We sell gripping and workholding gear from a catalogue to small machine shops and technical schools.
They ask us for a low three-jaw parallel pneumatic gripper that loads round parts into lathes and mills.

1. It joins our range as size 32; the size is the piston bore in millimetres. We expect to sell 300 a year.
2. Three jaws at 120 degrees, powered in both directions, each with 12 mm of travel. They must centre the work within 0.05 mm anywhere in that travel.
3. At 0.5 MPa, each jaw gives at least 280 N on work held 20 mm above the jaws, and the gripper carries 5 kg. Jaw speed is 80 mm/s.
4. Supply is filtered air at 0.3 to 0.7 MPa through two M5 ports on one side. Room temperature is 5 to 60 °C.
5. At most 75 mm high over the jaws, inside a 200 mm circle, and 2.5 kg without fingers.
6. It fits our adapter plates: three M8 screws on a 94 mm circle, a 20 mm centring spigot 2.5 mm high, and a 6 mm dowel at 30 mm radius in line with one screw.
7. It takes our fingers. They sit on two bosses, each 12 mm wide, 14 mm long and 4 mm high, with a 5 mm gap between them and an M8 thread in each, at 19 mm pitch.
8. It accepts two of our magnetic position switches, sold separately. They slide into a groove with a 6.5 mm mouth, 9 mm wide inside and 10.5 mm deep.
9. Chips falling from above must not reach the mechanism. Duty is ten cycles a minute for one shift a day.
10. Customers change and regrease a jaw themselves, with a screwdriver and a hex key.
11. Direct cost is at most €500. We are a small machining shop: this number pays for no dies or moulds, and gear teeth have to be bought in.

## Design

## What the forces come to

A 32 mm bore has 804 mm² of area, so one piston gives 402 N at 0.5 MPa. Three jaws at 280 N need 840 N in all.

Two load cases size the parts at 0.7 MPa:

- **Centred work.** I allow 28% for friction, which leaves 0.72 × 563 = 405 N at each jaw.
- **Work off centre.** One finger touches first and stops all three pistons. It takes 3 × 405 = 1.2 kN, and two thirds of that passes through whatever ties the jaws together.

## Getting the force in under 75 mm

| Choice | Option | Result |
|---|---|---|
| Drive | One upright piston with a 30° wedge | 402 × 1.73 = 696 N before friction, short of 840 N |
| | Cylinders in line, outside the jaws | An open jaw ends 81 mm out. Wall 6, piston 10, stroke 12 and closure 10 make a 238 mm circle |
| | **Cylinders lying under the jaws** | 65 mm high, 175 mm circle, 192 mm with the jaws open |
| Tie between jaws | None | The jaws move separately and don't centre |
| | Racks on a central pinion | Teeth are bought in, and their backlash adds to the centring error |
| | **Crank and three links** | Plain bores that we can grind, on bought pins |
| Jaw guide | Ball rails | Three rails with carriages to buy |
| | **Plain greased T-slot** | Cut in the body; the cost target decides |

The height is a stack: 6 mm floor, 32 mm bore, 6 mm wall, 7 mm jaw foot and 9 mm slot roof make 60 mm. The jaws stand 5 mm above that.

Along an arm, the bore starts 12 mm from the centre, which leaves 4.8 mm between neighbouring bores. Then come the piston at 44, the stroke at 12, the plug with its nose at 10.5, the ring at 1.5 and 4 mm of body: 84 mm.

## From piston to jaw

A 6 mm pin stands in the middle of each piston and rises through a slot in the bore's roof into the jaw. The slot opens the piston's middle to the room, so a seal at each end holds the pressure. The slot and the relief around it set the pin's size: at full stroke the inner seal's groove stops only 0.1 mm short of that relief. Where the pin leaves the piston it bends with 563 × 13.6 / 21.1 = 363 MPa, below the 500 MPa or so that hardened 42CrMo4 bears in endless reversed bending.

Piston and jaw push at different heights, about 28 mm apart. Two guide rings 28.5 mm apart take the tipping: 563 × 28.4 / 28.5 = 561 N, or 4.4 MPa over 32 × 4 mm, and 6.7 MPa where the relief in the roof, 11 mm wide, leaves only 21 × 4 mm. Bronze-filled PTFE takes about 12 MPa at 80 °C, so it suits that, and keeps the aluminium piston off the bore.

The pin is screwed into the piston but slides in the jaw with 0.03 mm of play, so bore and T-slot don't fight over height.

## Keeping the jaws straight

The neck is 12.95 mm wide in a 13 mm slot and guides sideways. The foot carries tipping over about 55 mm. With one finger loaded 20 mm above the jaw, the moment is 1,216 N × 32.4 mm = 39 N m.

Outside the closed jaw the slot would lie open to chips over 84 − 69 = 15 mm. So the neck runs on to the arm's end as a tongue 6 mm thick. It stands out 12 mm when the jaw is open, while the greased foot stays inside the arm.

Friction leaves (402 − 30) / 1.12 / 1.15 = 290 N at the jaw. The terms are 30 N of seal drag, 0.06 at the guide rings and 0.12 at the foot.

## Making three pistons act as one

The crank has a 10.5 mm radius, and a 21 mm link runs from each corner to a jaw. The crank turns 64° over the stroke. The links stand 30° off the jaw's travel when closed and 14° when open. Crank and link stay at least 43° from a straight line, so there is no dead centre.

In the off-centre case:

- **Link:** 2 × 405 / cos 30° = 935 N. Its eye carries that on 19 mm², about 50 MPa.
- **Link pin, 5 mm:** 935 × 3.05 / 12.3 = 230 MPa in bending.
- **Centre pin, 8 mm:** the three links add up to 1.4 kN, and 1,403 × 10 / 50 = 280 MPa.

The pins are bought hardened and yield only above 1,000 MPa. Each pivot bore is ground to 0.01 mm of play, because this play goes straight into centring.

## Air without outside pipes

Both ports sit between the same two arms. The upper one leads to the centre, where short drillings through the bore floors meet; this air opens the jaws. Its 3 mm way passes between two bores with about 1.4 mm of metal on each side.

The lower port feeds 5.5 mm galleries beside the bores. They are 76 mm deep, so a thinner drill would wander more. Four pressed balls close them, and milled windows lead into the chambers behind the plugs. The third arm gets its air through the chamber of the second.

At 80 mm/s the three pistons take 3 × 804 × 80 = 193 cm³/s of compressed air. There are no cables. The switches slide into grooves in two facing flanks, and every piston carries a magnet on both sides, so any piston suits any arm.

## What each piece is made of

| Piece | Material | Process |
|---|---|---|
| Body | aluminium 7075-T6 | milled from plate in two clampings, then indexed for each arm; hard anodised, slot sizes engraved |
| Master jaw | 42CrMo4 | milled, hardened, ground, blackened |
| Piston | aluminium 6061-T6 | turned, drilled and tapped, anodised |
| Bore plug | aluminium 6061-T6 | turned, anodised |
| Drive pin | 42CrMo4 | turned, broached, hardened, ground, blackened |
| Synchronizer, links | 16MnCr5 | milled, case hardened, ground |
| Cover | acetal | milled from sheet |
| Seals, guide rings, circlips, link and centre pins, washer, balls, magnets, screws, check valves | – | bought to standard sizes |

A steel body would weigh more than 4 kg by itself, so mass decides for aluminium. Its slots need the hard coat against the jaws. Milling asks for round slot ends and for grooves open at the arm ends. Grinding asks for run-outs at the root of the jaw's neck.

## Order of assembly, and changing a jaw

1. Press the balls and the centre pin into the body.
2. Dress each piston with magnets, rings and seals, and push it to the bore floor.
3. Press a link pin into each jaw, grease it and slide it in from the arm end. Drop the drive pin through it and screw it down.
4. Lay in the washer, the crank with its pins, and the links.
5. Fit the plugs and circlips, then the cover.

The check valves keep air in the cylinders after the supply is shut off. So before changing a jaw or a seal, take out the work, shut off the air and vent both valves by hand. To change a jaw, take off three cover screws, lift out its link, unscrew the drive pin with a 3 mm key and slide the jaw out. Seals also need circlip pliers.

## Check against the brief

- **Size 32, three jaws powered both ways, 12 mm travel:** met. The piston stops on the bore floor and on the plug's nose.
- **Centring 0.05 mm:** to be tested. The fits add up to an estimated 0.042 mm closed and 0.029 mm open. That leaves 0.008 mm for errors of pitch in jaws, crank and links, so those tolerances, also for spare jaws, have to be worked out first.
- **280 N a jaw:** to be tested. The estimate of 290 N has little margin and needs greased guides; longer fingers give less.
- **5 kg:** missed with smooth fingers. At a friction of 0.1, 870 N holds 87 N against a weight of 49 N. The trade asks for 98 N, twice the weight. The fingers need toothed inserts with a tested friction of 0.2, for 0.2 × 870 = 174 N; they may mark the work. Their teeth, and their seat and screws in the catalogue's fingers, have to be worked out. At 0.3 MPa, (241 − 30) / 1.12 / 1.15 = 164 N a jaw leaves 0.2 × 3 × 164 = 98 N, with nothing to spare, so 5 kg is allowed only from the brief's 0.5 MPa up.
- **80 mm/s:** to be tested through the M5 fittings and the check valves.
- **Air and temperature:** two M5 ports on one side are met; tightness at 0.7 MPa and running at 0.3 MPa, 5 °C and 60 °C are to be tested.
- **Envelope:** met, 65 mm high of the 75 allowed, and a 175 mm circle, or about 192 mm of the 200 allowed with the jaws open and their tongues out.
- **Mass:** to be tested on the scales. The estimate is 2.3 kg.
- **Adapter, fingers, switch grooves:** met in size. Adapter: M8 on 94 mm, a 20 mm recess 3 mm deep for the 2.5 mm spigot, a 6 mm hole at 30 mm in line with a screw. Bosses: 12 × 14 × 4 mm, 5 mm apart, M8 at 19 mm. Grooves: 6.5 mm mouth, 9 mm inside, 10.5 mm deep. Whether the magnets trip our switches from 4.1 mm behind the groove is to be tested.
- **Chips:** met for chips thicker than 0.2 mm; missed for finer ones, which can still get in until the slots have wipers. Outside the jaw, the tongue covers the slot to 69 + 15 = 84 mm, the arm's end, and moves out from there; it leaves 0.05 mm of play in the slot. Inside, the jaw's tail still lies 0.5 mm under the cover at full stroke, with a 0.2 mm gap.
- **Duty:** wear is to be tested.
- **Jaw service:** met for regreasing and for a new jaw, with a screwdriver and a hex key. With a single size of spare, the customer would have to grind the foot to suit the slot. So spare jaws come with their link pin, ready ground in four sizes 0.01 mm apart, for slots from 7 to 7.04 mm; that costs stock. Each slot's size is engraved beside it on the arm's end. A spare's play is then within 0.01 mm of a fitted jaw's, which moves a finger by 0.01 × 37.5 / 55 = 0.007 mm at 20 mm above the jaw. That makes 0.042 + 0.007 = 0.049 mm closed, so centring with a spare jaw is to be tested too.
- **€500:** not costed; every piece has to be priced at 300 a year before release. Plain guides, standard bought parts and three identical sets of arm parts serve it. The two check valves count in it.

Weak spots that remain: the jaw slots have no wipers, so dirt can reach the guides. Chips that lie on the tail of an open jaw can jam between its head and the cover, which end up 1.3 mm apart. Both points stay open: wipers for the slots, and a removable shield on each jaw's head that laps over the cover, still have to be drawn. Each foot is ground to suit its slot, so a spare jaw must be of the right size. Nothing but air pressure holds the grip, so the user needs check valves and a guard. Because a part could fall on someone, two pilot-operated check valves with a hand vent come in the box, one to go on each port. The lower one may be 14 mm across at most, as its port lies 7 mm above the adapter plate, and 12 mm where it meets its sunk seat. The upper one may be 16 mm, the width of its seat between the arms. Their holding time and the jaw speed through them have to be tested.

The model below doesn't have the toothed inserts, the check valves, the wipers, the shields or the engraved slot sizes. I hold its release for the inserts, the wipers, the shields, the pitch tolerances and the costing, and for the tests of the check valves.

design.py (build123d, millimetres) builds the pieces and their assembly, and ends with product, the parts list, where each made piece names the folder of its shop programs. Its other words: bodies: what moves as one, the first standing still; joins: how the copies of a body hold; joints: a tree, each at 0 in the pose drawn; flexible: thin and springy; stops: copies that meet at the end of a range; loops: pins that close a linkage; order: each copy with the way it comes from, and how far; show: about six seconds of the product at work; stands: false if it is held, hung or bolted down; mounted: what a wall, door or bench holds; carries: the load of its use; yearly: how many are made in a year; spec: the ratings, loads, sizes and flows of such a product; drives: what moves each axis; tools: tool points with their payload.

FILE: design.py
"""Low-profile three-jaw air chuck, size 32: three lying cylinders drive three master jaws directly."""

import math

from build123d import *


# Along an arm, U runs out from the centre and V across it; Z is the height above the mounting face.
ARMS = (180, 60, 300)
WEBS = (120, 0, 240)
STROKE = 12
BAR_RATED, BAR_MOST = 5, 7
EFFICIENCY = 0.72  # what greased seals and guides leave of a piston's force, gripping up to 20 above the jaws
PAYLOAD_KG = 5
LINK_PIN_PRESS, CENTRE_PIN_PRESS, BALL_PRESS = 0.015, 0.02, 0.03  # their holes are so much under the nominal size
DRILL_POINT, LONG_DRILL_POINT = 140, 118

# Body, outside. Its fits are given as anodised, and are cut wider by what the coat adds.
HEIGHT = 60
ARM_W = 60
ARM_END = 84
CORNER_V, CORNER_ANGLE = 6, 30
CORNER_U = CORNER_V / math.tan(math.radians(CORNER_ANGLE))
CROTCH_R = 16
TOP_CHAMFER = 4
LEAD_IN, EDGE = 0.5, 0.3  # chamfers
WEB_T, WEB_R = 15, 150
WEB_BEVEL_SWEEP, WEB_BEVEL_R = 34, 5.8  # degrees of a web's edge that the back-chamfer cutter reaches beside the arms, and its radius there
BEVEL_TIP = 1.2  # how far the chamfer mill's point runs below an edge

# Mounting face
MOUNT_PCD, MOUNT_THREAD, MOUNT_SINK = 94, 8, 9.2  # ISO metric M8, through the webs
REGISTER_D, REGISTER_DEPTH = 20, 3  # H7 centring recess
DOWEL_D, DOWEL_DEPTH, DOWEL_R = 6, 7, 30  # H7 for an ISO 8734 pin
REAM_STOCK, REAM_RUN_OUT = 0.2, 1  # a reamed hole is drilled so much narrower and deeper

# Jaw guides, packed with high-pressure grease
NECK_W = 13
FOOT_W = 25
GUIDE_FLOOR, GUIDE_ROOF = 44, 51
GUIDE_END_U = 12  # centre of the slot's round inner end
NECK_PLAY, FOOT_PLAY = 0.05, 0.04  # sideways and upward; the widest neck still runs in the narrowest slot, and feet are ground in four sizes to suit
FOOT_SIDE_PLAY = 0.5
GUIDE_LEAD_IN = 0.7

# Cylinders, greased
BORE_D, BORE_Z = 32, 22  # H7
BORE_FLOOR_U = 12
MOUTH_D = 35
SHOULDER_U = 76.8  # 0.2 behind the plug's flange, so that the ring always goes into its groove
CHAMBER_D, CHAMBER_U = 33, 67.5  # the plug seals here: its O-ring passes the ring groove, and the piston's the windows, untouched
PLUG_LEAD, PLUG_LEAD_ANGLE = 1.5, 20
SEAL_LEAD, SEAL_LEAD_ANGLE = 0.8, 30
SCALLOP_D, SCALLOP_DEPTH, SCALLOP_L, SCALLOP_RAMP = 22, 0.5, 19, 1  # in the bore's roof only: keeps the inner seal off the pin slot's edges on its way in
SCALLOP_Z = BORE_Z + (BORE_D - SCALLOP_D) / 2 + SCALLOP_DEPTH
RING_U = 78.5
RING_T, RING_GROOVE_D, RING_GROOVE_W = 1.5, 37, 1.6  # DIN 472, 35 x 1.5
RING_GROOVE_U = RING_U + RING_T - RING_GROOVE_W
RING_LUG, RING_BACK, RING_EYE, RING_GAP = 5.4, 3.4, 2.5, 6.8

# Air ways
GALLERY_V, GALLERY_Z = 14.5, 5
GALLERY_D = 5.5  # as wide as the shop's longest drill needs
GALLERY_END_U = GALLERY_V / math.tan(math.radians(60))  # where two galleries meet
GALLERIES = ((180, -1), (60, 1), (60, -1), (300, 1))  # arm and side
BALL_D, BALL_SEAT_DEPTH, BALL_SINK, BALL_SUNK = 6, 4.5, 6.4, 0.1
BALL_SEAT_D = BALL_D - BALL_PRESS
WINDOW_D, WINDOW_W, WINDOW_U, WINDOW_OFFSET = 16, 3, 68, 13.5  # from a gallery into the closing chamber
FEED_D, FEED_Z = 6.5, 26  # through the bore floors, joining the opening chambers
PORT_THREAD, PORT_DRILL, PORT_DEPTH = 5, 4.2, 7  # M5 x 0.8 air ports
OPEN_FACE_D, CLOSE_FACE_D = 16, 12  # seats for straight M5 push-in fittings, 10 across flats; the one between the arms also takes the socket wrench
OPEN_PORT = (0, 28, 36.5, 25.5)  # across, height, sealing face and inner end along the web's axis
OPEN_WAY_D, OPEN_WAY_END = 3, 1.5  # on from that port, between two bores, to the centre
CLOSE_PORT = (-12, 7, 54.5, 24)

# Grooves for the optional open and closed switches
SWITCH_GROOVES = ((60, -1), (300, 1))  # arm and side
SWITCH_H, SWITCH_OPENING = 9, 6.5
SWITCH_FLOOR_V = 19.5
SWITCH_LIP_V, SWITCH_END_U = 27.5, 32

# Cover
COVER_T, COVER_U, COVER_W, COVER_GAP = 3, 34.5, 55, 0.3
COVER_Z = HEIGHT - COVER_T
SCREW_U, SCREW_V = 28.7, -20.2
SCREW_D, SCREW_PITCH, SCREW_L, SCREW_HEAD_D, SCREW_HEAD_H = 5, 0.8, 12, 9.3, 2.4  # ISO 7046 M5 x 12
SCREW_CROSS, SCREW_CROSS_W, SCREW_CROSS_DEPTH = 5.2, 1.1, 2.4
SCREW_HOLE, SCREW_SINK = 5.5, SCREW_D + 2 * SCREW_HEAD_H
SCREW_TAP_DEPTH, SCREW_DRILL_DEPTH = 10.5, 13
SCREW_TURNS = (45, 25, 0)

# Master jaw, closed
JAW_U = 52.3
BOSS_L, BOSS_W, BOSS_H = 14, 12, 4
BOSS_PITCH = 19
JAW_TOP = 65
JAW_END_U = JAW_U + (BOSS_PITCH + BOSS_L) / 2
JAW_HEAD_U = JAW_U - (BOSS_PITCH + BOSS_L) / 2
FINGER_THREAD, FINGER_DRILL, FINGER_SINK = 8, 6.8, 8.4  # ISO metric M8, for the user's fingers, which the ground bosses (12 h7) and cross groove (5 H7) locate
FINGER_TAP_DEPTH, FINGER_DRILL_DEPTH = 12, 15.5
TAIL_LAP = 0.5  # so much of the tail is still under the cover at full stroke
TAIL_U, TAIL_TOP = COVER_U - STROKE - TAIL_LAP, COVER_Z - 0.2  # the step that keeps the slot shut against chips
TONGUE_T = 6  # the neck runs on to the arm's end, and keeps the slot shut outside the jaw; its underside lies below the arm's top chamfer
TONGUE_Z = JAW_TOP - BOSS_H - TONGUE_T
NOSE_U, NOSE_NOTCH_R, FOOT_CORNER_R = 13, 5, 1  # the notches clear the synchronizer's corners
STEP_R = 0.5  # in the corners of the tail's two steps and under the tongue
RELIEF_H, RELIEF_DEPTH = 1, 0.4  # run-out for the grinding wheel at the root of the neck
GREASE_W, GREASE_DEPTH, GREASE_V, GREASE_FROM, GREASE_TO = 2.5, 0.4, 9.5, 22, 61  # pockets above and below the foot
FOOT_BOTTOM, FOOT_TOP = GUIDE_FLOOR + FOOT_PLAY / 4, GUIDE_ROOF - 3 * FOOT_PLAY / 4
FOOT_BEVEL_V = 9.5  # the chamfer on the foot's outer end stops short of the neck

# Piston, closed
PISTON_D, PISTON_L = 31.6, 44  # only the guide rings and seals touch the bore
PISTON_LAND, PISTON_OUTER_LAND = 1.2, 2.5
PISTON_GROOVE_D, PISTON_GROOVE_W = 28.5, 2.6
PISTON_SEAL_BORE, PISTON_SEAL_CORD = 28.5, 2  # O-ring, squeezed 12%
GUIDE_RING_GROOVE_D, GUIDE_RING_GROOVE_W = 28.9, 4.2  # ISO 10766, for a bore of 32
GUIDE_RING_W, GUIDE_RING_PLAY, GUIDE_RING_GAP = 4, 0.05, 1.5
PISTON_DISH_D, PISTON_DISH_DEPTH = 25, 1.5
PISTON_GROOVES = (PISTON_LAND + PISTON_GROOVE_W / 2, PISTON_L - PISTON_OUTER_LAND - PISTON_GROOVE_W / 2)
GUIDE_RING_GROOVES = [z + way * (PISTON_LAND + (PISTON_GROOVE_W + GUIDE_RING_GROOVE_W) / 2) for z, way in zip(PISTON_GROOVES, (1, -1))]
PIN_SEAT_D, PIN_SEAT_SINK, PIN_SEAT_RUN_OUT = 6, 8, 0.5  # H7, down to the piston's axis
PIN_TAP_DEPTH, PIN_DRILL_DEPTH = 9.5, 12  # below the axis
PULL_THREAD, PULL_PITCH, PULL_TAP_DEPTH, PULL_DRILL_DEPTH = 5, 0.8, 8, 10.5  # ISO metric M5, for the tool that fits and draws the piston
CLOCK_D, CLOCK_DEPTH, CLOCK_R = 4, 5, 9  # for that tool's peg, which holds the pin seat upright
MAGNET_D, MAGNET_T, MAGNET_U, MAGNET_V, MAGNET_PLAY = 6, 3, 40.5, 12.4, 0.1  # one in each flank, so that any piston suits any arm

# Drive pin, screwed into the piston
DRIVE_PIN_D, DRIVE_PIN_U = 5.99, 32.4
DRIVE_PIN_L = TAIL_TOP - 0.3 - BORE_Z
DRIVE_PIN_LEAD, DRIVE_PIN_LEAD_ANGLE = 1, 15
PIN_THREAD, PIN_PITCH, PIN_THREAD_L = 4, 0.7, 8  # ISO metric M4, with removable thread locker
PIN_RELIEF_D, PIN_RELIEF_W = 3, 1.5
SOCKET_AF, SOCKET_DEPTH, SOCKET_SINK = 3, 3, 3.6  # for an ISO 2936 key
SOCKET_PILOT_D, SOCKET_PILOT_DEPTH = 3.05, 4
DRIVE_HOLE_D, DRIVE_HOLE_SINK = 6.02, 6.6  # in the jaw: the pin is free to slide, so that bore and T-slot don't fight
DRIVE_SLOT_W, DRIVE_SLOT_OVERRUN = 6.5, 0.2
DRIVE_SLOT_U = DRIVE_PIN_U + STROKE / 2
SCALLOP_FROM, SCALLOP_TO = DRIVE_SLOT_U - SCALLOP_L / 2, DRIVE_SLOT_U + SCALLOP_L / 2

# Plug, pushed out against its ring
PLUG_D, PLUG_L = 32.9, 7.5
PLUG_FLANGE_D, PLUG_FLANGE_T = 34.9, 1.5
PLUG_U = RING_U - PLUG_L
PLUG_NOSE_D, PLUG_NOSE_L = 20, PLUG_U - BORE_FLOOR_U - PISTON_L - STROKE
PLUG_GROOVE_D, PLUG_GROOVE_W, PLUG_GROOVE_Z = 29.8, 2.7, 2.6
PLUG_SEAL_BORE, PLUG_SEAL_CORD = 29.5, 2  # O-ring, squeezed 20%

# Synchronizer: a three-cornered crank with a link to each jaw, on ground and greased pivots
CRANK_R, LINK_L, JAW_PIN_U = 10.5, 21, 17.5  # a link stands 30 degrees off its jaw's travel at most
PIVOT_PLAY = 0.01  # each bore is ground to suit its pin; the work is centred within 0.05
LINK_PIN_D, LINK_PIN_L, LINK_PIN_Z = 5, 11.8, 44.7  # needle rollers, DIN 5402-3, true to 0.002
CENTRE_PIN_D, CENTRE_PIN_L, CENTRE_PIN_OVER = 8, 24, 0.01  # ISO 8734, in the middle of its m6
LINK_T, LINK_EYE_D, LINK_W, LINK_WAIST_R = 5.5, 8.5, 5, 4
WASHER_BORE, WASHER_D, WASHER_T = 8.1, 14, 0.5  # DIN 988, 8 x 14 x 0.5
SYNC_TIP_R, SYNC_HUB_D, SYNC_FLOAT = 4.5, 11, 0.2
SYNC_BORE = CENTRE_PIN_D + CENTRE_PIN_OVER + PIVOT_PLAY
SYNC_Z = GUIDE_FLOOR + WASHER_T
SYNC_T, SYNC_H = FOOT_TOP - SYNC_Z, COVER_Z - SYNC_FLOAT - SYNC_Z
CENTRE_PIN_Z = COVER_Z - SYNC_FLOAT - CENTRE_PIN_L
POCKET_R = CRANK_R + SYNC_TIP_R + 0.5  # to the sides of its three-sided pocket, which leaves the T-slots their roofs

BASE = (Align.CENTER, Align.CENTER, Align.MIN)


def on_arm(angle, u, v=0, z=0):
    """A point given along and across the arm or web at that angle."""
    return Vector(u, v, z).rotate(Axis.Z, angle)


def facing_out(angle, u, v=0, z=BORE_Z):
    """A plane across that arm: x to the side, y up, z outward."""
    return Plane(on_arm(angle, u, v, z), x_dir=on_arm(angle, 0, 1), z_dir=on_arm(angle, 1))


WEB_TIP = on_arm(-60, ARM_END - CORNER_U, ARM_W / 2)
WEB_CENTRE = WEB_TIP.X + math.sqrt(WEB_R**2 - WEB_TIP.Y**2)


def angle_between(a, b, opposite):
    """The angle between two sides of a triangle."""
    return math.degrees(math.acos((a**2 + b**2 - opposite**2) / (2 * a * b)))


# Crank and link against the arm's centre line, closed and open
CRANK_CLOSED, CRANK_OPEN = (angle_between(JAW_PIN_U + s, CRANK_R, LINK_L) for s in (0, STROKE))
LINK_CLOSED, LINK_OPEN = (angle_between(JAW_PIN_U + s, LINK_L, CRANK_R) for s in (0, STROKE))
LINK_MOST = math.degrees(math.asin(CRANK_R / LINK_L))


def hole(plane, steps, sink=0, point=DRILL_POINT):
    """A stepped hole down from the plane: (diameter, depth) of each step, a 90 degree sink and the drill's point."""
    first, last = steps[0], steps[-1]
    outline = [(0, 0), (sink / 2, 0), (first[0] / 2, (first[0] - sink) / 2)] if sink else [(0, 0), (first[0] / 2, 0)]
    for (d, depth), (next_d, _) in zip(steps, steps[1:]):
        outline += [(d / 2, -depth), (next_d / 2, -depth)]
    outline += [(last[0] / 2, -last[1]), (0, -last[1] - last[0] / 2 / math.tan(math.radians(point / 2)))]
    with BuildSketch(plane * Plane.XZ.location) as section:
        Polygon(*outline, align=None)
    return Solid.revolve(section.sketch.face(), 360, Axis(plane.origin, plane.z_dir))


def reamed(d, depth, under=0):
    """The steps of a blind reamed hole."""
    return [(d - under, depth), (d - REAM_STOCK, depth + REAM_RUN_OUT)]


def star(width, end, crotch_r, corner_u=0, corner_v=0):
    """Three arms with a radius between them."""
    with BuildSketch() as plan:
        with PolarLocations(0, 3, ARMS[0]):
            if corner_v:
                side = [(0, width / 2), (end - corner_u, width / 2), (end, width / 2 - corner_v)]
                Polygon(*[(u, -v) for u, v in side], *side[::-1], align=None)
            else:
                Rectangle(end, width, align=(Align.MIN, Align.CENTER))
        fillet(plan.vertices().sort_by_distance((0, 0, 0))[:3], crotch_r)
    return plan.sketch


def arm_plan():
    return star(ARM_W, ARM_END, CROTCH_R, CORNER_U, CORNER_V)


def base_plan():
    """The arms with the hollow-edged webs between them."""
    with BuildSketch() as plan:
        with PolarLocations(0, 3, WEBS[0]):
            Polygon((0, 0), (WEB_TIP.X, -abs(WEB_TIP.Y)), (WEB_TIP.X, abs(WEB_TIP.Y)), align=None)
        with PolarLocations(WEB_CENTRE, 3, WEBS[0]):
            Circle(WEB_R, mode=Mode.SUBTRACT)
        add(arm_plan())
    return plan.sketch


def cover_plan():
    return star(COVER_W, COVER_U, CROTCH_R + (ARM_W - COVER_W) / 2)


def sync_plan():
    with BuildSketch() as plan:
        RegularPolygon(CRANK_R + 2 * SYNC_TIP_R, 3)
        fillet(plan.vertices(), SYNC_TIP_R)
    return plan.sketch


def link_plan():
    with BuildSketch() as plan:
        Rectangle(LINK_L, LINK_W)
        with GridLocations(LINK_L, 0, 2, 1):
            Circle(LINK_EYE_D / 2)
        fillet(plan.vertices().sort_by_distance((0, 0, 0))[:4], LINK_WAIST_R)
    return plan.sketch


def foot_plan():
    """Both notches are cut, so the links may be fitted to either hand."""
    with BuildSketch() as plan:
        with Locations((NOSE_U, 0)):
            Rectangle(JAW_END_U - NOSE_U, FOOT_W - FOOT_SIDE_PLAY, align=(Align.MIN, Align.CENTER))
        fillet(plan.vertices(), FOOT_CORNER_R)
        with Locations(*[on_arm(side * (120 - CRANK_CLOSED), CRANK_R) for side in (-1, 1)]):
            Circle(NOSE_NOTCH_R, mode=Mode.SUBTRACT)
    return plan.sketch


def web_bevel():
    """The chamfer on a web's edge, which runs out short of the arms."""
    r = WEB_BEVEL_R
    path_r = WEB_R + LEAD_IN - r
    with BuildPart() as bevel:
        with BuildSketch(Plane.XZ.rotated((0, 0, 180 - WEB_BEVEL_SWEEP / 2))):
            Polygon((path_r, -r), (path_r + r, 0), (path_r - r, 0), align=None)
        revolve(axis=Axis.Z, revolution_arc=WEB_BEVEL_SWEEP)
        with Locations(*[on_arm(180 + side * WEB_BEVEL_SWEEP / 2, path_r, 0, -r) for side in (-1, 1)]):
            Cone(0, r, r, align=BASE)
    return bevel.part


def make_body():
    arms, base, bevel = arm_plan(), base_plan(), web_bevel()
    guide_h, guide_z = GUIDE_ROOF - GUIDE_FLOOR, (GUIDE_ROOF + GUIDE_FLOOR) / 2
    seal_lead_r = SEAL_LEAD * math.tan(math.radians(SEAL_LEAD_ANGLE))
    plug_lead_r = PLUG_LEAD * math.tan(math.radians(PLUG_LEAD_ANGLE))
    with BuildPart() as body:
        extrude(arms, HEIGHT)
        chamfer(body.edges().group_by(Axis.Z)[-1], TOP_CHAMFER)
        extrude(base, WEB_T)
        chamfer(body.edges().group_by(Axis.Z)[0], EDGE)
        with Locations((0, 0, WEB_T)), PolarLocations(WEB_CENTRE, 3, WEBS[0]):
            add(bevel, mode=Mode.SUBTRACT)

        # Seat of the cover, and room for the synchronizer under it
        with BuildSketch(Plane.XY.offset(COVER_Z)):
            RegularPolygon(COVER_U + COVER_GAP, 3, major_radius=False, rotation=WEBS[0])
        extrude(amount=HEIGHT, mode=Mode.SUBTRACT)
        chamfer(body.edges(Select.NEW).group_by(Axis.Z)[-1], EDGE)
        with BuildSketch(Plane.XY.offset(GUIDE_FLOOR)):
            RegularPolygon(POCKET_R, 3, major_radius=False, rotation=ARMS[0])
        extrude(amount=HEIGHT, mode=Mode.SUBTRACT)

        # T-slots, their lead-ins and the chamfers on their lips, and the slots for the drive pins
        with BuildSketch(Plane.XY.offset(GUIDE_FLOOR)):
            with PolarLocations(GUIDE_END_U + ARM_END / 2, 3, ARMS[0]):
                SlotCenterToCenter(ARM_END, FOOT_W)
        extrude(amount=guide_h, mode=Mode.SUBTRACT)
        with BuildSketch(Plane.XY.offset(GUIDE_FLOOR)):
            with PolarLocations(GUIDE_END_U + ARM_END / 2, 3, ARMS[0]):
                Rectangle(ARM_END, NECK_W)
        extrude(amount=HEIGHT, mode=Mode.SUBTRACT)
        lips = body.edges(Select.NEW).filter_by_position(Axis.Z, GUIDE_ROOF + EDGE, HEIGHT + EDGE)
        chamfer([edge for edge in lips if math.hypot(edge.center().X, edge.center().Y) > JAW_U], EDGE)
        for angle in ARMS:
            with BuildSketch(facing_out(angle, ARM_END, z=guide_z)):
                RectangleRounded(FOOT_W + 2 * GUIDE_LEAD_IN, guide_h + 2 * GUIDE_LEAD_IN, BEVEL_TIP)
            extrude(amount=-(GUIDE_LEAD_IN + BEVEL_TIP) / 2, taper=45, mode=Mode.SUBTRACT)
            with BuildSketch(facing_out(angle, GUIDE_END_U, z=GUIDE_ROOF)):
                RegularPolygon(NECK_W / 2 + EDGE, 4)
            extrude(amount=ARM_END, mode=Mode.SUBTRACT)
        with BuildSketch(Plane.XY.offset(GUIDE_FLOOR)):
            with PolarLocations(DRIVE_SLOT_U, 3, ARMS[0]):
                SlotCenterToCenter(STROKE + 2 * DRIVE_SLOT_OVERRUN, DRIVE_SLOT_W)
        extrude(amount=BORE_Z - GUIDE_FLOOR, mode=Mode.SUBTRACT)

        # Cylinder bores with ring groove, plug seat, closing chamber, seal lead-ins and scallop
        for angle in ARMS:
            with BuildSketch(Plane.XY.rotated((0, 0, angle)).offset(BORE_Z)):
                Polygon(
                    (BORE_FLOOR_U, 0), (ARM_END, 0), (ARM_END, MOUTH_D / 2 + LEAD_IN), (ARM_END - LEAD_IN, MOUTH_D / 2),
                    (RING_U + RING_T, MOUTH_D / 2), (RING_U + RING_T, RING_GROOVE_D / 2),
                    (RING_GROOVE_U, RING_GROOVE_D / 2), (RING_GROOVE_U, MOUTH_D / 2), (SHOULDER_U, MOUTH_D / 2),
                    (SHOULDER_U, CHAMBER_D / 2 + plug_lead_r), (SHOULDER_U - PLUG_LEAD, CHAMBER_D / 2), (CHAMBER_U, CHAMBER_D / 2),
                    (CHAMBER_U, BORE_D / 2 + seal_lead_r), (CHAMBER_U - SEAL_LEAD, BORE_D / 2), (BORE_FLOOR_U, BORE_D / 2),
                    align=None,
                )
            revolve(axis=Axis((0, 0, BORE_Z), on_arm(angle, 1)), mode=Mode.SUBTRACT)
            with BuildSketch(Plane.XY.rotated((0, 0, angle)).offset(SCALLOP_Z)):
                Polygon(
                    (SCALLOP_FROM - 2 * SCALLOP_RAMP, 0), (SCALLOP_TO + 2 * SCALLOP_RAMP, 0),
                    (SCALLOP_TO + 2 * SCALLOP_RAMP, SCALLOP_D / 2 - 2 * SCALLOP_DEPTH), (SCALLOP_TO, SCALLOP_D / 2),
                    (SCALLOP_FROM, SCALLOP_D / 2), (SCALLOP_FROM - 2 * SCALLOP_RAMP, SCALLOP_D / 2 - 2 * SCALLOP_DEPTH),
                    align=None,
                )
            revolve(axis=Axis((0, 0, SCALLOP_Z), on_arm(angle, 1)), mode=Mode.SUBTRACT)
            add(hole(facing_out(angle, BORE_FLOOR_U, z=FEED_Z), [(FEED_D, BORE_FLOOR_U)]), mode=Mode.SUBTRACT)

        # Closing galleries, each with a ball seat and a window into its cylinder
        for angle, side in GALLERIES:
            steps = [(BALL_SEAT_D, BALL_SEAT_DEPTH), (GALLERY_D, ARM_END - GALLERY_END_U)]
            add(hole(facing_out(angle, ARM_END, side * GALLERY_V, GALLERY_Z), steps, BALL_SINK, LONG_DRILL_POINT), mode=Mode.SUBTRACT)
            with BuildSketch(facing_out(angle, WINDOW_U)):
                with Locations(Vector(side * GALLERY_V, GALLERY_Z - BORE_Z).normalized() * WINDOW_OFFSET):
                    Circle(WINDOW_D / 2)
            extrude(amount=WINDOW_W, mode=Mode.SUBTRACT)

        # Air ports
        for (v, z, face, end), face_d in ((OPEN_PORT, OPEN_FACE_D), (CLOSE_PORT, CLOSE_FACE_D)):
            port = facing_out(WEBS[0], face, v, z)
            add(hole(port, [(PORT_THREAD, PORT_DEPTH), (PORT_DRILL, face - end)], PORT_THREAD + LEAD_IN), mode=Mode.SUBTRACT)
            with Locations(port):
                Cylinder(face_d / 2, PORT_DEPTH, align=BASE, mode=Mode.SUBTRACT)
        v, z, face, _ = OPEN_PORT
        add(hole(facing_out(WEBS[0], face, v, z), [(OPEN_WAY_D, face - OPEN_WAY_END)]), mode=Mode.SUBTRACT)

        # Grooves for the optional open and closed switches, with broken edges
        for angle, side in SWITCH_GROOVES:
            floor = Plane(on_arm(angle, SWITCH_END_U + ARM_END / 2, side * SWITCH_FLOOR_V, BORE_Z), on_arm(angle, 1), on_arm(angle, 0, side))
            outward = Axis((0, 0, 0), floor.z_dir)
            for width, low, high in ((SWITCH_H, SWITCH_FLOOR_V, SWITCH_LIP_V), (SWITCH_OPENING, SWITCH_LIP_V, ARM_W / 2 + LEAD_IN)):
                with BuildSketch(floor.offset(low - SWITCH_FLOOR_V)):
                    SlotCenterToCenter(ARM_END, width)
                extrude(amount=high - low, mode=Mode.SUBTRACT)
                rim = body.edges(Select.NEW)
                chamfer(rim - rim.filter_by_position(outward, SWITCH_LIP_V - EDGE, SWITCH_LIP_V + EDGE), EDGE)

        # Cover screws and centre pin
        for angle in ARMS:
            steps = [(SCREW_D, SCREW_TAP_DEPTH), (SCREW_D - SCREW_PITCH, SCREW_DRILL_DEPTH)]
            add(hole(Plane(on_arm(angle, SCREW_U, SCREW_V, COVER_Z)), steps, SCREW_HOLE), mode=Mode.SUBTRACT)
        seat = reamed(CENTRE_PIN_D, GUIDE_FLOOR - CENTRE_PIN_Z, CENTRE_PIN_PRESS)
        add(hole(Plane.XY.offset(GUIDE_FLOOR), seat, CENTRE_PIN_D + 2 * EDGE, 180), mode=Mode.SUBTRACT)

        # Mounting face
        for face in (Plane.XY.offset(WEB_T), Plane(origin=(0, 0, 0), x_dir=(1, 0, 0), z_dir=(0, 0, -1))):
            with Locations(face), PolarLocations(MOUNT_PCD / 2, 3, WEBS[0]):
                CounterSinkHole(MOUNT_THREAD / 2, MOUNT_SINK / 2, WEB_T, 90)
        add(hole(Plane((0, 0, 0), z_dir=(0, 0, -1)), [(REGISTER_D, REGISTER_DEPTH)], REGISTER_D + 2 * LEAD_IN, 180), mode=Mode.SUBTRACT)
        add(hole(Plane(on_arm(WEBS[2], DOWEL_R), z_dir=(0, 0, -1)), reamed(DOWEL_D, DOWEL_DEPTH), DOWEL_D + 2 * LEAD_IN), mode=Mode.SUBTRACT)
    return body.part


def make_master_jaw():
    """Along x from the chuck's centre line, at its height in the body."""
    foot, neck_w = foot_plan(), NECK_W - NECK_PLAY
    bosses = [(JAW_U + side * BOSS_PITCH / 2, 0) for side in (-1, 1)]
    with BuildPart() as jaw:
        # Foot, with broken edges and grease pockets
        with BuildSketch(Plane.XY.offset(FOOT_BOTTOM)):
            add(foot)
        extrude(amount=FOOT_TOP - FOOT_BOTTOM)
        chamfer(jaw.edges().group_by(Axis.Z)[0] + jaw.edges().group_by(Axis.Z)[-1], EDGE)
        with Locations((JAW_END_U, 0, FOOT_TOP)):
            Box(2 * EDGE, 2 * FOOT_BEVEL_V, 2 * EDGE, align=(Align.MAX, Align.CENTER, Align.MAX))
        for z in (FOOT_BOTTOM, FOOT_TOP):
            with BuildSketch(Plane.XY.offset(z)):
                with Locations(*[((GREASE_FROM + GREASE_TO) / 2, side * GREASE_V) for side in (-1, 1)]):
                    SlotCenterToCenter(GREASE_TO - GREASE_FROM, GREASE_W)
            extrude(amount=GREASE_DEPTH, both=True, mode=Mode.SUBTRACT)

        # Tail, head and tongue
        for start, top in ((TAIL_U, TAIL_TOP), (JAW_HEAD_U, JAW_TOP - BOSS_H)):
            with Locations((start, 0, FOOT_TOP)):
                Box(JAW_END_U - start, neck_w, top - FOOT_TOP, align=(Align.MIN, Align.CENTER, Align.MIN))
        with Locations((JAW_END_U, 0, TONGUE_Z)):
            Box(ARM_END - JAW_END_U, neck_w, TONGUE_T, align=(Align.MIN, Align.CENTER, Align.MIN))
        chamfer(jaw.faces().sort_by(Axis.X)[-1].edges(), EDGE)
        with Locations(*[(JAW_U, side * neck_w / 2, FOOT_TOP) for side in (-1, 1)]):
            Box(JAW_END_U, 2 * RELIEF_DEPTH, GUIDE_ROOF + RELIEF_H - FOOT_TOP, align=BASE, mode=Mode.SUBTRACT)
        for corner in ((TAIL_U, 0, FOOT_TOP), (JAW_HEAD_U, 0, TAIL_TOP), (JAW_END_U, 0, TONGUE_Z)):
            fillet(jaw.edges().filter_by(Axis.Y).sort_by_distance(corner)[0], STEP_R)
        chamfer([jaw.edges().filter_by(Axis.Z).sort_by_distance((TAIL_U, side * neck_w / 2, TAIL_TOP))[0] for side in (-1, 1)], EDGE)

        # Finger seats and pin holes
        with BuildSketch(Plane.XY.offset(JAW_TOP - BOSS_H)):
            with Locations(*bosses):
                Rectangle(BOSS_L, BOSS_W)
        extrude(amount=BOSS_H)
        chamfer(jaw.edges().group_by(Axis.Z)[-1], EDGE)
        for u, v in bosses:
            steps = [(FINGER_THREAD, FINGER_TAP_DEPTH), (FINGER_DRILL, FINGER_DRILL_DEPTH)]
            add(hole(Plane((u, v, JAW_TOP)), steps, FINGER_SINK), mode=Mode.SUBTRACT)
        with Locations((DRIVE_PIN_U, 0, TAIL_TOP)):
            CounterSinkHole(DRIVE_HOLE_D / 2, DRIVE_HOLE_SINK / 2, TAIL_TOP - GUIDE_FLOOR, 90)
        with Locations((JAW_PIN_U, 0, FOOT_TOP)):
            CounterSinkHole((LINK_PIN_D - LINK_PIN_PRESS) / 2, LINK_PIN_D / 2 + EDGE, FOOT_TOP - GUIDE_FLOOR, 90)
    return jaw.part


def make_piston():
    """Along z from its inner end, with the drive pin's seat toward y."""
    grooves = [(PISTON_GROOVE_D, PISTON_GROOVE_W, PISTON_GROOVES), (GUIDE_RING_GROOVE_D, GUIDE_RING_GROOVE_W, GUIDE_RING_GROOVES)]
    r = PISTON_D / 2
    with BuildPart() as piston:
        Cylinder(r, PISTON_L, align=BASE)
        chamfer(piston.edges().filter_by(GeomType.CIRCLE), EDGE)
        with BuildSketch(Plane.XZ):
            for floor_d, width, places in grooves:
                with Locations(*[(floor_d / 2, z) for z in places]):
                    Rectangle(PISTON_D, width, align=(Align.MIN, Align.CENTER))
        revolve(axis=Axis.Z, mode=Mode.SUBTRACT)
        Cylinder(PISTON_DISH_D / 2, PISTON_DISH_DEPTH, align=BASE, mode=Mode.SUBTRACT)

        # Seat and thread of the drive pin, and the magnets' pockets
        steps = [(PIN_SEAT_D, r - PIN_SEAT_RUN_OUT), (PIN_SEAT_D - REAM_STOCK, r), (PIN_THREAD, r + PIN_TAP_DEPTH), (PIN_THREAD - PIN_PITCH, r + PIN_DRILL_DEPTH)]
        add(hole(Plane((0, r, DRIVE_PIN_U - BORE_FLOOR_U), z_dir=(0, 1, 0)), steps, PIN_SEAT_SINK), mode=Mode.SUBTRACT)
        with Locations(*[Plane((side * MAGNET_V, 0, MAGNET_U - BORE_FLOOR_U), z_dir=(side, 0, 0)) for side in (-1, 1)]):
            Cylinder((MAGNET_D + MAGNET_PLAY) / 2, 2 * MAGNET_T, align=BASE, mode=Mode.SUBTRACT)

        # Thread and peg hole for the fitting tool
        steps = [(PULL_THREAD, PULL_TAP_DEPTH), (PULL_THREAD - PULL_PITCH, PULL_DRILL_DEPTH)]
        add(hole(Plane.XY.offset(PISTON_L), steps, PULL_THREAD + 2 * EDGE), mode=Mode.SUBTRACT)
        add(hole(Plane((0, CLOCK_R, PISTON_L)), [(CLOCK_D, CLOCK_DEPTH)], CLOCK_D + 2 * LEAD_IN), mode=Mode.SUBTRACT)
    return piston.part


def make_drive_pin():
    """Along z from the shoulder that it is screwed down on."""
    r, thread_r = DRIVE_PIN_D / 2, PIN_THREAD / 2
    with BuildPart() as pin:
        with BuildSketch(Plane.XZ):
            Polygon(
                (0, -PIN_THREAD_L), (thread_r - LEAD_IN, -PIN_THREAD_L), (thread_r, LEAD_IN - PIN_THREAD_L),
                (thread_r, -PIN_RELIEF_W), (PIN_RELIEF_D / 2, -PIN_RELIEF_W), (PIN_RELIEF_D / 2, 0),
                (r - DRIVE_PIN_LEAD * math.tan(math.radians(DRIVE_PIN_LEAD_ANGLE)), 0), (r, DRIVE_PIN_LEAD),
                (r, DRIVE_PIN_L - EDGE), (r - EDGE, DRIVE_PIN_L), (0, DRIVE_PIN_L),
                align=None,
            )
        revolve(axis=Axis.Z)
        add(hole(Plane.XY.offset(DRIVE_PIN_L), [(SOCKET_PILOT_D, SOCKET_PILOT_DEPTH)], SOCKET_SINK), mode=Mode.SUBTRACT)
        with BuildSketch(Plane.XY.offset(DRIVE_PIN_L)):
            RegularPolygon(SOCKET_AF / 2, 6, major_radius=False)
        extrude(amount=-SOCKET_DEPTH, mode=Mode.SUBTRACT)
    return pin.part


def make_bore_plug():
    """Along z from the inner face of its spigot; the nose stops the piston."""
    with BuildPart() as plug:
        Cylinder(PLUG_D / 2, PLUG_L, align=BASE)
        with Locations((0, 0, -PLUG_NOSE_L)):
            Cylinder(PLUG_NOSE_D / 2, PLUG_NOSE_L, align=BASE)
        with Locations((0, 0, PLUG_L - PLUG_FLANGE_T)):
            Cylinder(PLUG_FLANGE_D / 2, PLUG_FLANGE_T, align=BASE)
        rims = plug.edges().filter_by(GeomType.CIRCLE).group_by(Axis.Z)
        chamfer([rims[k].sort_by(SortBy.RADIUS)[-1] for k in (0, 1, 3)], EDGE)
        chamfer(plug.edges().filter_by(GeomType.CIRCLE).group_by(SortBy.RADIUS)[-1].sort_by(Axis.Z)[0], EDGE / 2)
        with BuildSketch(Plane.XZ):
            with Locations((PLUG_GROOVE_D / 2, PLUG_GROOVE_Z)):
                Rectangle(PLUG_D, PLUG_GROOVE_W, align=(Align.MIN, Align.CENTER))
        revolve(axis=Axis.Z, mode=Mode.SUBTRACT)
    return plug.part


def make_synchronizer():
    """Hub and pins stand on its top, so it can't go in upside down."""
    plan = sync_plan()
    with BuildPart() as crank:
        extrude(plan, SYNC_T)
        Cylinder(SYNC_HUB_D / 2, SYNC_H, align=BASE)
        fillet(crank.edges().filter_by(GeomType.CIRCLE).sort_by_distance((0, 0, SYNC_T))[0], STEP_R)
        Cylinder(SYNC_BORE / 2, SYNC_H, align=BASE, mode=Mode.SUBTRACT)
        chamfer(crank.edges().group_by(Axis.Z)[0] + crank.edges().group_by(Axis.Z)[-1], EDGE)
        with Locations((0, 0, SYNC_T)), PolarLocations(CRANK_R, 3):
            CounterSinkHole((LINK_PIN_D - LINK_PIN_PRESS) / 2, LINK_PIN_D / 2 + EDGE, SYNC_T, 90)
    return crank.part


def make_link():
    """Alike at both ends and on both faces."""
    plan = link_plan()
    with BuildPart() as link:
        extrude(plan, LINK_T)
        with GridLocations(LINK_L, 0, 2, 1):
            Cylinder((LINK_PIN_D + PIVOT_PLAY) / 2, LINK_T, align=BASE, mode=Mode.SUBTRACT)
        chamfer(link.edges().group_by(Axis.Z)[0] + link.edges().group_by(Axis.Z)[-1], EDGE)
    return link.part


def make_cover():
    plan = cover_plan()
    with BuildPart() as cover:
        extrude(plan, COVER_T)
        with Locations(*[on_arm(angle, SCREW_U, SCREW_V, COVER_T) for angle in ARMS]):
            CounterSinkHole(SCREW_HOLE / 2, SCREW_SINK / 2, COVER_T, 90)
    return cover.part


def make_cover_screw():
    rim = SCREW_HEAD_H - (SCREW_HEAD_D - SCREW_D) / 2
    with BuildPart() as screw:
        with BuildSketch(Plane.XZ):
            Polygon(
                (0, 0), (0, -SCREW_L), (SCREW_D / 2 - LEAD_IN, -SCREW_L), (SCREW_D / 2, LEAD_IN - SCREW_L),
                (SCREW_D / 2, -SCREW_HEAD_H), (SCREW_HEAD_D / 2, -rim), (SCREW_HEAD_D / 2, 0),
                align=None,
            )
        revolve(axis=Axis.Z)
        for plane in (Plane.XZ, Plane.YZ):
            with BuildSketch(plane):
                Polygon((-SCREW_CROSS / 2, 0), (-SCREW_CROSS_W, -SCREW_CROSS_DEPTH), (SCREW_CROSS_W, -SCREW_CROSS_DEPTH), (SCREW_CROSS / 2, 0), align=None)
            extrude(amount=SCREW_CROSS_W / 2, both=True, mode=Mode.SUBTRACT)
    return screw.part


def make_retaining_ring():
    outer = RING_GROOVE_D / 2
    reach, across = outer - RING_LUG + RING_EYE, RING_GAP / 2 + RING_EYE
    turn = math.asin(across / reach)
    with BuildPart() as ring:
        with BuildSketch() as flat:
            Circle(outer + RING_BACK)
            with Locations((0, -0.2 * RING_BACK)):
                Circle(outer - 0.8 * RING_BACK, mode=Mode.SUBTRACT)
            with Locations(Rot(0, 0, math.degrees(turn))), Locations((-RING_GAP / 4, -outer)):
                Rectangle(2 * RING_EYE + RING_GAP / 2, 2 * RING_LUG)
            mirror(about=Plane.YZ)
            Circle(outer, mode=Mode.INTERSECT)
            Rectangle(RING_GAP, 2 * outer, align=(Align.CENTER, Align.MAX), mode=Mode.SUBTRACT)
            fillet(flat.vertices(), 0.2 * RING_BACK)
            with Locations(*[(side * across, -reach * math.cos(turn)) for side in (-1, 1)]):
                Circle(RING_EYE / 2, mode=Mode.SUBTRACT)
        extrude(amount=RING_T)
    return ring.part


def make_link_pin():
    with BuildPart() as pin:
        Cylinder(LINK_PIN_D / 2, LINK_PIN_L, align=BASE)
        fillet(pin.edges().filter_by(GeomType.CIRCLE), 0.08 * LINK_PIN_D)
    return pin.part


def make_centre_pin():
    """Standing on its lead chamfer."""
    r, lead = (CENTRE_PIN_D + CENTRE_PIN_OVER) / 2, CENTRE_PIN_D / 5
    with BuildPart() as pin:
        with Locations((0, 0, lead)):
            Cylinder(r, CENTRE_PIN_L - lead, align=BASE)
        fillet(pin.edges().sort_by(Axis.Z)[-1], 0.08 * CENTRE_PIN_D)
        Cone(r - lead * math.tan(math.radians(15)), r, lead, align=BASE)
    return pin.part


def make_o_ring(bore, cord):
    # Drawn round, as it is before the bore squeezes it
    with BuildPart() as ring:
        Torus((bore + cord) / 2, cord / 2)
    return ring.part


def make_guide_ring():
    """Slit on the slant at its side, where it carries nothing."""
    with BuildPart() as ring:
        Cylinder((BORE_D - GUIDE_RING_PLAY) / 2, GUIDE_RING_W)
        Cylinder(GUIDE_RING_GROOVE_D / 2, GUIDE_RING_W, mode=Mode.SUBTRACT)
        with Locations((BORE_D / 2, 0, 0)):
            Box(BORE_D / 2, GUIDE_RING_GAP, 3 * GUIDE_RING_W, rotation=(45, 0, 0), mode=Mode.SUBTRACT)
    return ring.part


def make_thrust_washer():
    with BuildPart() as washer:
        Cylinder(WASHER_D / 2, WASHER_T, align=BASE)
        Cylinder(WASHER_BORE / 2, WASHER_T, align=BASE, mode=Mode.SUBTRACT)
    return washer.part


def make_magnet():
    with BuildPart() as magnet:
        Cylinder(MAGNET_D / 2, MAGNET_T, align=BASE)
        chamfer(magnet.edges().filter_by(GeomType.CIRCLE), 0.2)
    return magnet.part


def make_gallery_ball():
    with BuildPart() as ball:
        Sphere(BALL_D / 2)
    return ball.part

if __name__ == "__main__":
    jaw, piston, plug, drive_pin, link = make_master_jaw(), make_piston(), make_bore_plug(), make_drive_pin(), make_link()
    screw, ring, magnet, ball = make_cover_screw(), make_retaining_ring(), make_magnet(), make_gallery_ball()
    piston_seal, plug_seal = make_o_ring(PISTON_SEAL_BORE, PISTON_SEAL_CORD), make_o_ring(PLUG_SEAL_BORE, PLUG_SEAL_CORD)
    guide_ring, link_pin = make_guide_ring(), make_link_pin()
    link_pins = [on_arm(a, JAW_PIN_U, 0, LINK_PIN_Z) for a in ARMS] + [on_arm(a + CRANK_CLOSED, CRANK_R, 0, LINK_PIN_Z) for a in ARMS]
    assembly = Compound(children=[
        Location() * make_body(),  # Body-1
        *[Rot(0, 0, a) * jaw for a in ARMS],  # Master jaw
        *[facing_out(a, BORE_FLOOR_U).location * piston for a in ARMS],  # Piston
        *[facing_out(a, BORE_FLOOR_U + u).location * piston_seal for a in ARMS for u in PISTON_GROOVES],  # Piston seal
        *[facing_out(a, BORE_FLOOR_U + u).location * guide_ring for a in ARMS for u in GUIDE_RING_GROOVES],  # Guide ring
        *[Plane(on_arm(a, MAGNET_U, side * MAGNET_V, BORE_Z), z_dir=on_arm(a, 0, side)).location * magnet for a in ARMS for side in (-1, 1)],  # Magnet
        *[Pos(on_arm(a, DRIVE_PIN_U, 0, BORE_Z)) * drive_pin for a in ARMS],  # Drive pin
        *[Pos(place) * link_pin for place in link_pins],  # Link pin
        *[Pos(on_arm(a, JAW_PIN_U, 0, FOOT_TOP)) * Rot(0, 0, a - LINK_CLOSED) * Pos(-LINK_L / 2, 0) * link for a in ARMS],  # Link
        Pos(0, 0, CENTRE_PIN_Z) * make_centre_pin(),  # Centre pin-1
        Pos(0, 0, GUIDE_FLOOR) * make_thrust_washer(),  # Thrust washer-1
        Pos(0, 0, SYNC_Z) * Rot(0, 0, ARMS[0] + CRANK_CLOSED) * make_synchronizer(),  # Synchronizer-1
        *[facing_out(a, PLUG_U).location * plug for a in ARMS],  # Bore plug
        *[facing_out(a, PLUG_U + PLUG_GROOVE_Z).location * plug_seal for a in ARMS],  # Plug seal
        *[facing_out(a, RING_U).location * ring for a in ARMS],  # Retaining ring
        *[Pos(on_arm(a, ARM_END - BALL_SUNK - BALL_D / 2, side * GALLERY_V, GALLERY_Z)) * ball for a, side in GALLERIES],  # Gallery ball
        Pos(0, 0, COVER_Z) * make_cover(),  # Cover-1
        *[Pos(on_arm(a, SCREW_U, SCREW_V, HEIGHT)) * Rot(0, 0, turn) * screw for a, turn in zip(ARMS, SCREW_TURNS)],  # Cover screw
    ])

JAWS = tuple(enumerate(ARMS, 1))
UP = [0, 0, 1]
NEWTONS_A_BAR = math.pi * BORE_D**2 / 4 / 10 * EFFICIENCY
LINK_Z = FOOT_TOP + LINK_T / 2
CRANK_PINS = [f"Link pin-{n + len(ARMS)}" for n, _ in JAWS]
PIN = {"material": "hardened steel, 60 HRC", "finish": "ground steel"}


def copies(name, count):
    return [f"{name}-{n}" for n in range(1, count + 1)]


def port_mouth(port):
    v, z, face, _ = port
    return on_arm(WEBS[0], face - 2, v, z)


def piston_steps(n, angle):
    pair = ((2 * n - 1, -1), (2 * n, 1))
    return [
        {"put": [f"Piston-{n}"]},
        *[{"put": [f"Magnet-{k}"], "from": on_arm(angle, 0, side), "travel": 10} for k, side in pair],
        *[{"put": [f"{name}-{k}"], "from": on_arm(angle, way), "travel": 15} for name in ("Guide ring", "Piston seal") for k, way in pair],
    ]


product = {
    "name": "Low-profile three-jaw air chuck, size 32",
    "yearly": 300,
    "pieces": {
        "Body": {"folder": "body", "material": "aluminium 7075-T6", "finish": "#7f7240 anodised aluminium"},
        "Master jaw": {"folder": "master_jaw", "material": "alloy steel 42CrMo4", "finish": "blackened steel"},
        "Piston": {
            "folder": "piston", "material": "aluminium 6061-T6", "finish": "anodised aluminium",
            "threads": [{"male": False, "d": PIN_THREAD, "pitch": PIN_PITCH, "from": [0, 0, DRIVE_PIN_U - BORE_FLOOR_U], "to": [0, -PIN_TAP_DEPTH, DRIVE_PIN_U - BORE_FLOOR_U]}],
        },
        "Drive pin": {
            "folder": "drive_pin", "material": "alloy steel 42CrMo4", "finish": "blackened steel",
            "threads": [{"male": True, "d": PIN_THREAD, "pitch": PIN_PITCH, "from": [0, 0, -PIN_RELIEF_W], "to": [0, 0, -PIN_THREAD_L]}],
        },
        "Bore plug": {"folder": "bore_plug", "material": "aluminium 6061-T6", "finish": "anodised aluminium"},
        "Synchronizer": {"folder": "synchronizer", "material": "case-hardening steel 16MnCr5", "finish": "ground steel"},
        "Link": {"folder": "link", "material": "case-hardening steel 16MnCr5", "finish": "ground steel"},
        "Cover": {"folder": "cover", "material": "acetal (POM)", "finish": "white plastic"},
        "Cover screw": {
            "bought": "countersunk screw ISO 7046 M5 x 12, cross recess, with a locking patch", "material": "stainless steel 304", "finish": "stainless steel",
            "threads": [{"male": True, "d": SCREW_D, "pitch": SCREW_PITCH, "from": [0, 0, -SCREW_HEAD_H], "to": [0, 0, -SCREW_L]}],
        },
        "Retaining ring": {"bought": "bore circlip DIN 472 35 x 1.5, groove 37 x 1.6", "material": "spring steel", "finish": "blackened steel", "grams": 3.3, "flexible": True},
        "Piston seal": {"bought": "ORING 28.5x2", "material": "rubber NBR"},
        "Plug seal": {"bought": "ORING 29.5x2", "material": "rubber NBR"},
        "Guide ring": {"bought": "slit piston guide ring ISO 10766 32 x 28.9 x 4, bronze-filled PTFE", "material": "PTFE", "finish": "brown plastic", "flexible": True},
        "Link pin": {"bought": "hardened needle roller 5 x 11.8, DIN 5402-3, grade G2, 0 to -0.002", **PIN},
        "Centre pin": {"bought": "hardened dowel pin 8 m6 x 24, steel, ISO 8734", **PIN},
        "Thrust washer": {"bought": "shim ring 8 x 14 x 0.5, steel, DIN 988", "material": "steel strip, cold rolled", "finish": "steel"},
        "Magnet": {"bought": "MAGNET 6x3"},
        "Gallery ball": {"bought": "BALL 6"},
    },
    "bodies": {
        "body": ["Body-1"],
        **{f"jaw {n}": [f"Master jaw-{n}", f"Link pin-{n}"] for n, _ in JAWS},
        **{f"piston {n}": [*[step["put"][0] for step in piston_steps(n, a)], f"Drive pin-{n}"] for n, a in JAWS},
        **{f"link {n}": [f"Link-{n}"] for n, _ in JAWS},
        "synchronizer": ["Synchronizer-1", *CRANK_PINS],
    },
    "joins": [
        ["Centre pin-1", "Body-1", "press"],
        *[[name, "Body-1", "press"] for name in copies("Gallery ball", len(GALLERIES))],
        *[[f"Link pin-{n}", f"Master jaw-{n}", "press"] for n, _ in JAWS],
        *[[name, "Synchronizer-1", "press"] for name in CRANK_PINS],
        *[[f"Magnet-{k}", f"Piston-{n}", "glue"] for n, _ in JAWS for k in (2 * n - 1, 2 * n)],
    ],
    "joints": [
        *[
            {"name": f"jaw {n}", "type": "slide", "on": "body", "moves": f"jaw {n}", "at": on_arm(a, JAW_U, 0, GUIDE_ROOF), "axis": on_arm(a, 1), "range": [0, STROKE]}
            for n, a in JAWS
        ],
        *[
            {"name": f"piston {n}", "type": "slide", "on": "body", "moves": f"piston {n}", "at": on_arm(a, DRIVE_PIN_U, 0, BORE_Z), "axis": on_arm(a, 1), "range": [0, STROKE]}
            for n, a in JAWS
        ],
        *[
            {"name": f"link {n}", "type": "hinge", "on": f"jaw {n}", "moves": f"link {n}", "at": on_arm(a, JAW_PIN_U, 0, LINK_Z), "axis": UP, "range": [LINK_CLOSED - LINK_MOST, LINK_CLOSED - LINK_OPEN]}
            for n, a in JAWS
        ],
        {"name": "synchronizer", "type": "hinge", "on": "body", "moves": "synchronizer", "at": [0, 0, SYNC_Z + SYNC_H / 2], "axis": [0, 0, -1], "range": [0, CRANK_CLOSED - CRANK_OPEN]},
    ],
    "stops": [
        *[{"joint": f"piston {n}", "at": 0, "between": [f"Piston-{n}", "Body-1"]} for n, _ in JAWS],
        *[{"joint": f"piston {n}", "at": STROKE, "between": [f"Piston-{n}", f"Bore plug-{n}"]} for n, _ in JAWS],
    ],
    "loops": [
        *[{"between": [f"piston {n}", f"jaw {n}"], "at": on_arm(a, DRIVE_PIN_U, 0, (FOOT_BOTTOM + TAIL_TOP) / 2), "axis": UP} for n, a in JAWS],
        *[{"between": ["synchronizer", f"link {n}"], "at": on_arm(a + CRANK_CLOSED, CRANK_R, 0, LINK_Z), "axis": UP} for n, a in JAWS],
    ],
    # Supply: filtered air at 3 to 7 bar from an outside 5/2 valve, through two M5 ports with a check valve on each; no cables or boards.
    # Opening: upper port, centre, three feed holes, inner piston ends.
    # Closing: lower port, galleries and windows, the chambers behind the plugs.
    "drives": [
        {"joint": f"jaw {n}", "by": ["Body-1", f"Piston-{n}"], "rated": round(BAR_RATED * NEWTONS_A_BAR), "peak": round(BAR_MOST * NEWTONS_A_BAR), "speed": 80}
        for n, _ in JAWS
    ],
    # The work is held on the centre line by the user's three fingers; that point is given on the body
    "tools": [{"on": "Body-1", "at": [0, 0, JAW_TOP], "payload_kg": PAYLOAD_KG}],
    # Bores, seals and guide rings are greased as they go in; the jaws' pockets and every pivot take high-pressure grease.
    "order": [
        {"put": ["Body-1"]},
        *[{"put": [f"Gallery ball-{k}"], "from": on_arm(a, 1), "travel": 15} for k, (a, _) in enumerate(GALLERIES, 1)],
        {"put": ["Centre pin-1"], "from": UP, "travel": 30},
        *[step for n, a in JAWS for step in (
            {"group": f"piston {n}", "steps": piston_steps(n, a)},
            {"put": [f"@piston {n}"], "from": on_arm(a, 1), "travel": ARM_END},
            {"group": f"jaw {n}", "steps": [{"put": [f"Master jaw-{n}"]}, {"put": [f"Link pin-{n}"], "from": UP, "travel": 25}]},
            {"put": [f"@jaw {n}"], "from": on_arm(a, 1), "travel": ARM_END},
            {"put": [f"Drive pin-{n}"], "from": UP, "travel": 55},
        )],
        {"put": ["Thrust washer-1"], "from": UP, "travel": 20},
        {"group": "synchronizer", "steps": [{"put": ["Synchronizer-1"]}, {"put": CRANK_PINS, "from": UP, "travel": 15}]},
        {"put": ["@synchronizer"], "from": UP, "travel": 25},
        {"put": copies("Link", 3), "from": UP, "travel": 20},
        *[step for n, a in JAWS for step in (
            {"group": f"plug {n}", "steps": [{"put": [f"Bore plug-{n}"]}, {"put": [f"Plug seal-{n}"], "from": on_arm(a, 1), "travel": 10}]},
            {"put": [f"@plug {n}"], "from": on_arm(a, 1), "travel": 25},
            {"put": [f"Retaining ring-{n}"], "from": on_arm(a, 1), "travel": 15},
        )],
        {"put": ["Cover-1"], "from": UP, "travel": 15},
        {"put": copies("Cover screw", 3), "from": UP, "travel": 20},
    ],
    "show": [{"move": {"jaw 1": to}, "seconds": seconds} for to, seconds in ((STROKE, 1.2), (0, 1.2), (STROKE, 0.8), (0, 0.8), (STROKE, 1), (0, 1))],
    "carries": [{"on": copies("Master jaw", 3), "newtons": PAYLOAD_KG * 9.81}],
    "stands": False,
    "mounted": ["Body-1"],
    "spec": {
        "grams": 2300,
        "mates": [["Body-1", f"PCD {MOUNT_PCD}"], ["Body-1", f"M{MOUNT_THREAD}"], ["Body-1", f"M{PORT_THREAD}"], ["Master jaw-1", f"M{FINGER_THREAD}"]],
        # Here "rated" is the piston's force before friction
        "work": [{"drive": "piston 1", "by": "fluid", "out": "jaw 1", "travel": STROKE, "newtons": 280, "rated": round(BAR_RATED * NEWTONS_A_BAR / EFFICIENCY)}],
        "loads": [
            *[{"on": f"Master jaw-{n}", "newtons": round(BAR_MOST * NEWTONS_A_BAR), "way": on_arm(a, 1), "at": on_arm(a, JAW_U, 0, JAW_TOP)} for n, a in JAWS],
            # Work that lies off centre meets one finger first, which then stops all three pistons through the synchronizer
            {"on": "Master jaw-1", "newtons": round(3 * BAR_MOST * NEWTONS_A_BAR), "way": on_arm(ARMS[0], 1), "at": on_arm(ARMS[0], JAW_U, 0, JAW_TOP)},
            # The link then holds two pistons, along its slant
            {"on": "Link pin-1", "newtons": round(2 * BAR_MOST * NEWTONS_A_BAR / math.cos(math.radians(LINK_CLOSED))), "way": on_arm(ARMS[0] - LINK_CLOSED, -1), "at": on_arm(ARMS[0], JAW_PIN_U, 0, LINK_Z)},
            {"in": "Body-1", "bar": BAR_MOST},
        ],
        "flows": [
            *[{"of": "air", "bar": BAR_MOST, "in": port_mouth(OPEN_PORT), "out": on_arm(a, BORE_FLOOR_U + PISTON_DISH_DEPTH / 2, 0, BORE_Z), "bore": 2} for a in ARMS],
            *[{"of": "air", "bar": BAR_MOST, "in": port_mouth(CLOSE_PORT), "out": on_arm(a, PLUG_U - STROKE / 2, 0, BORE_Z), "bore": 2} for a in ARMS],
        ],
    },
}
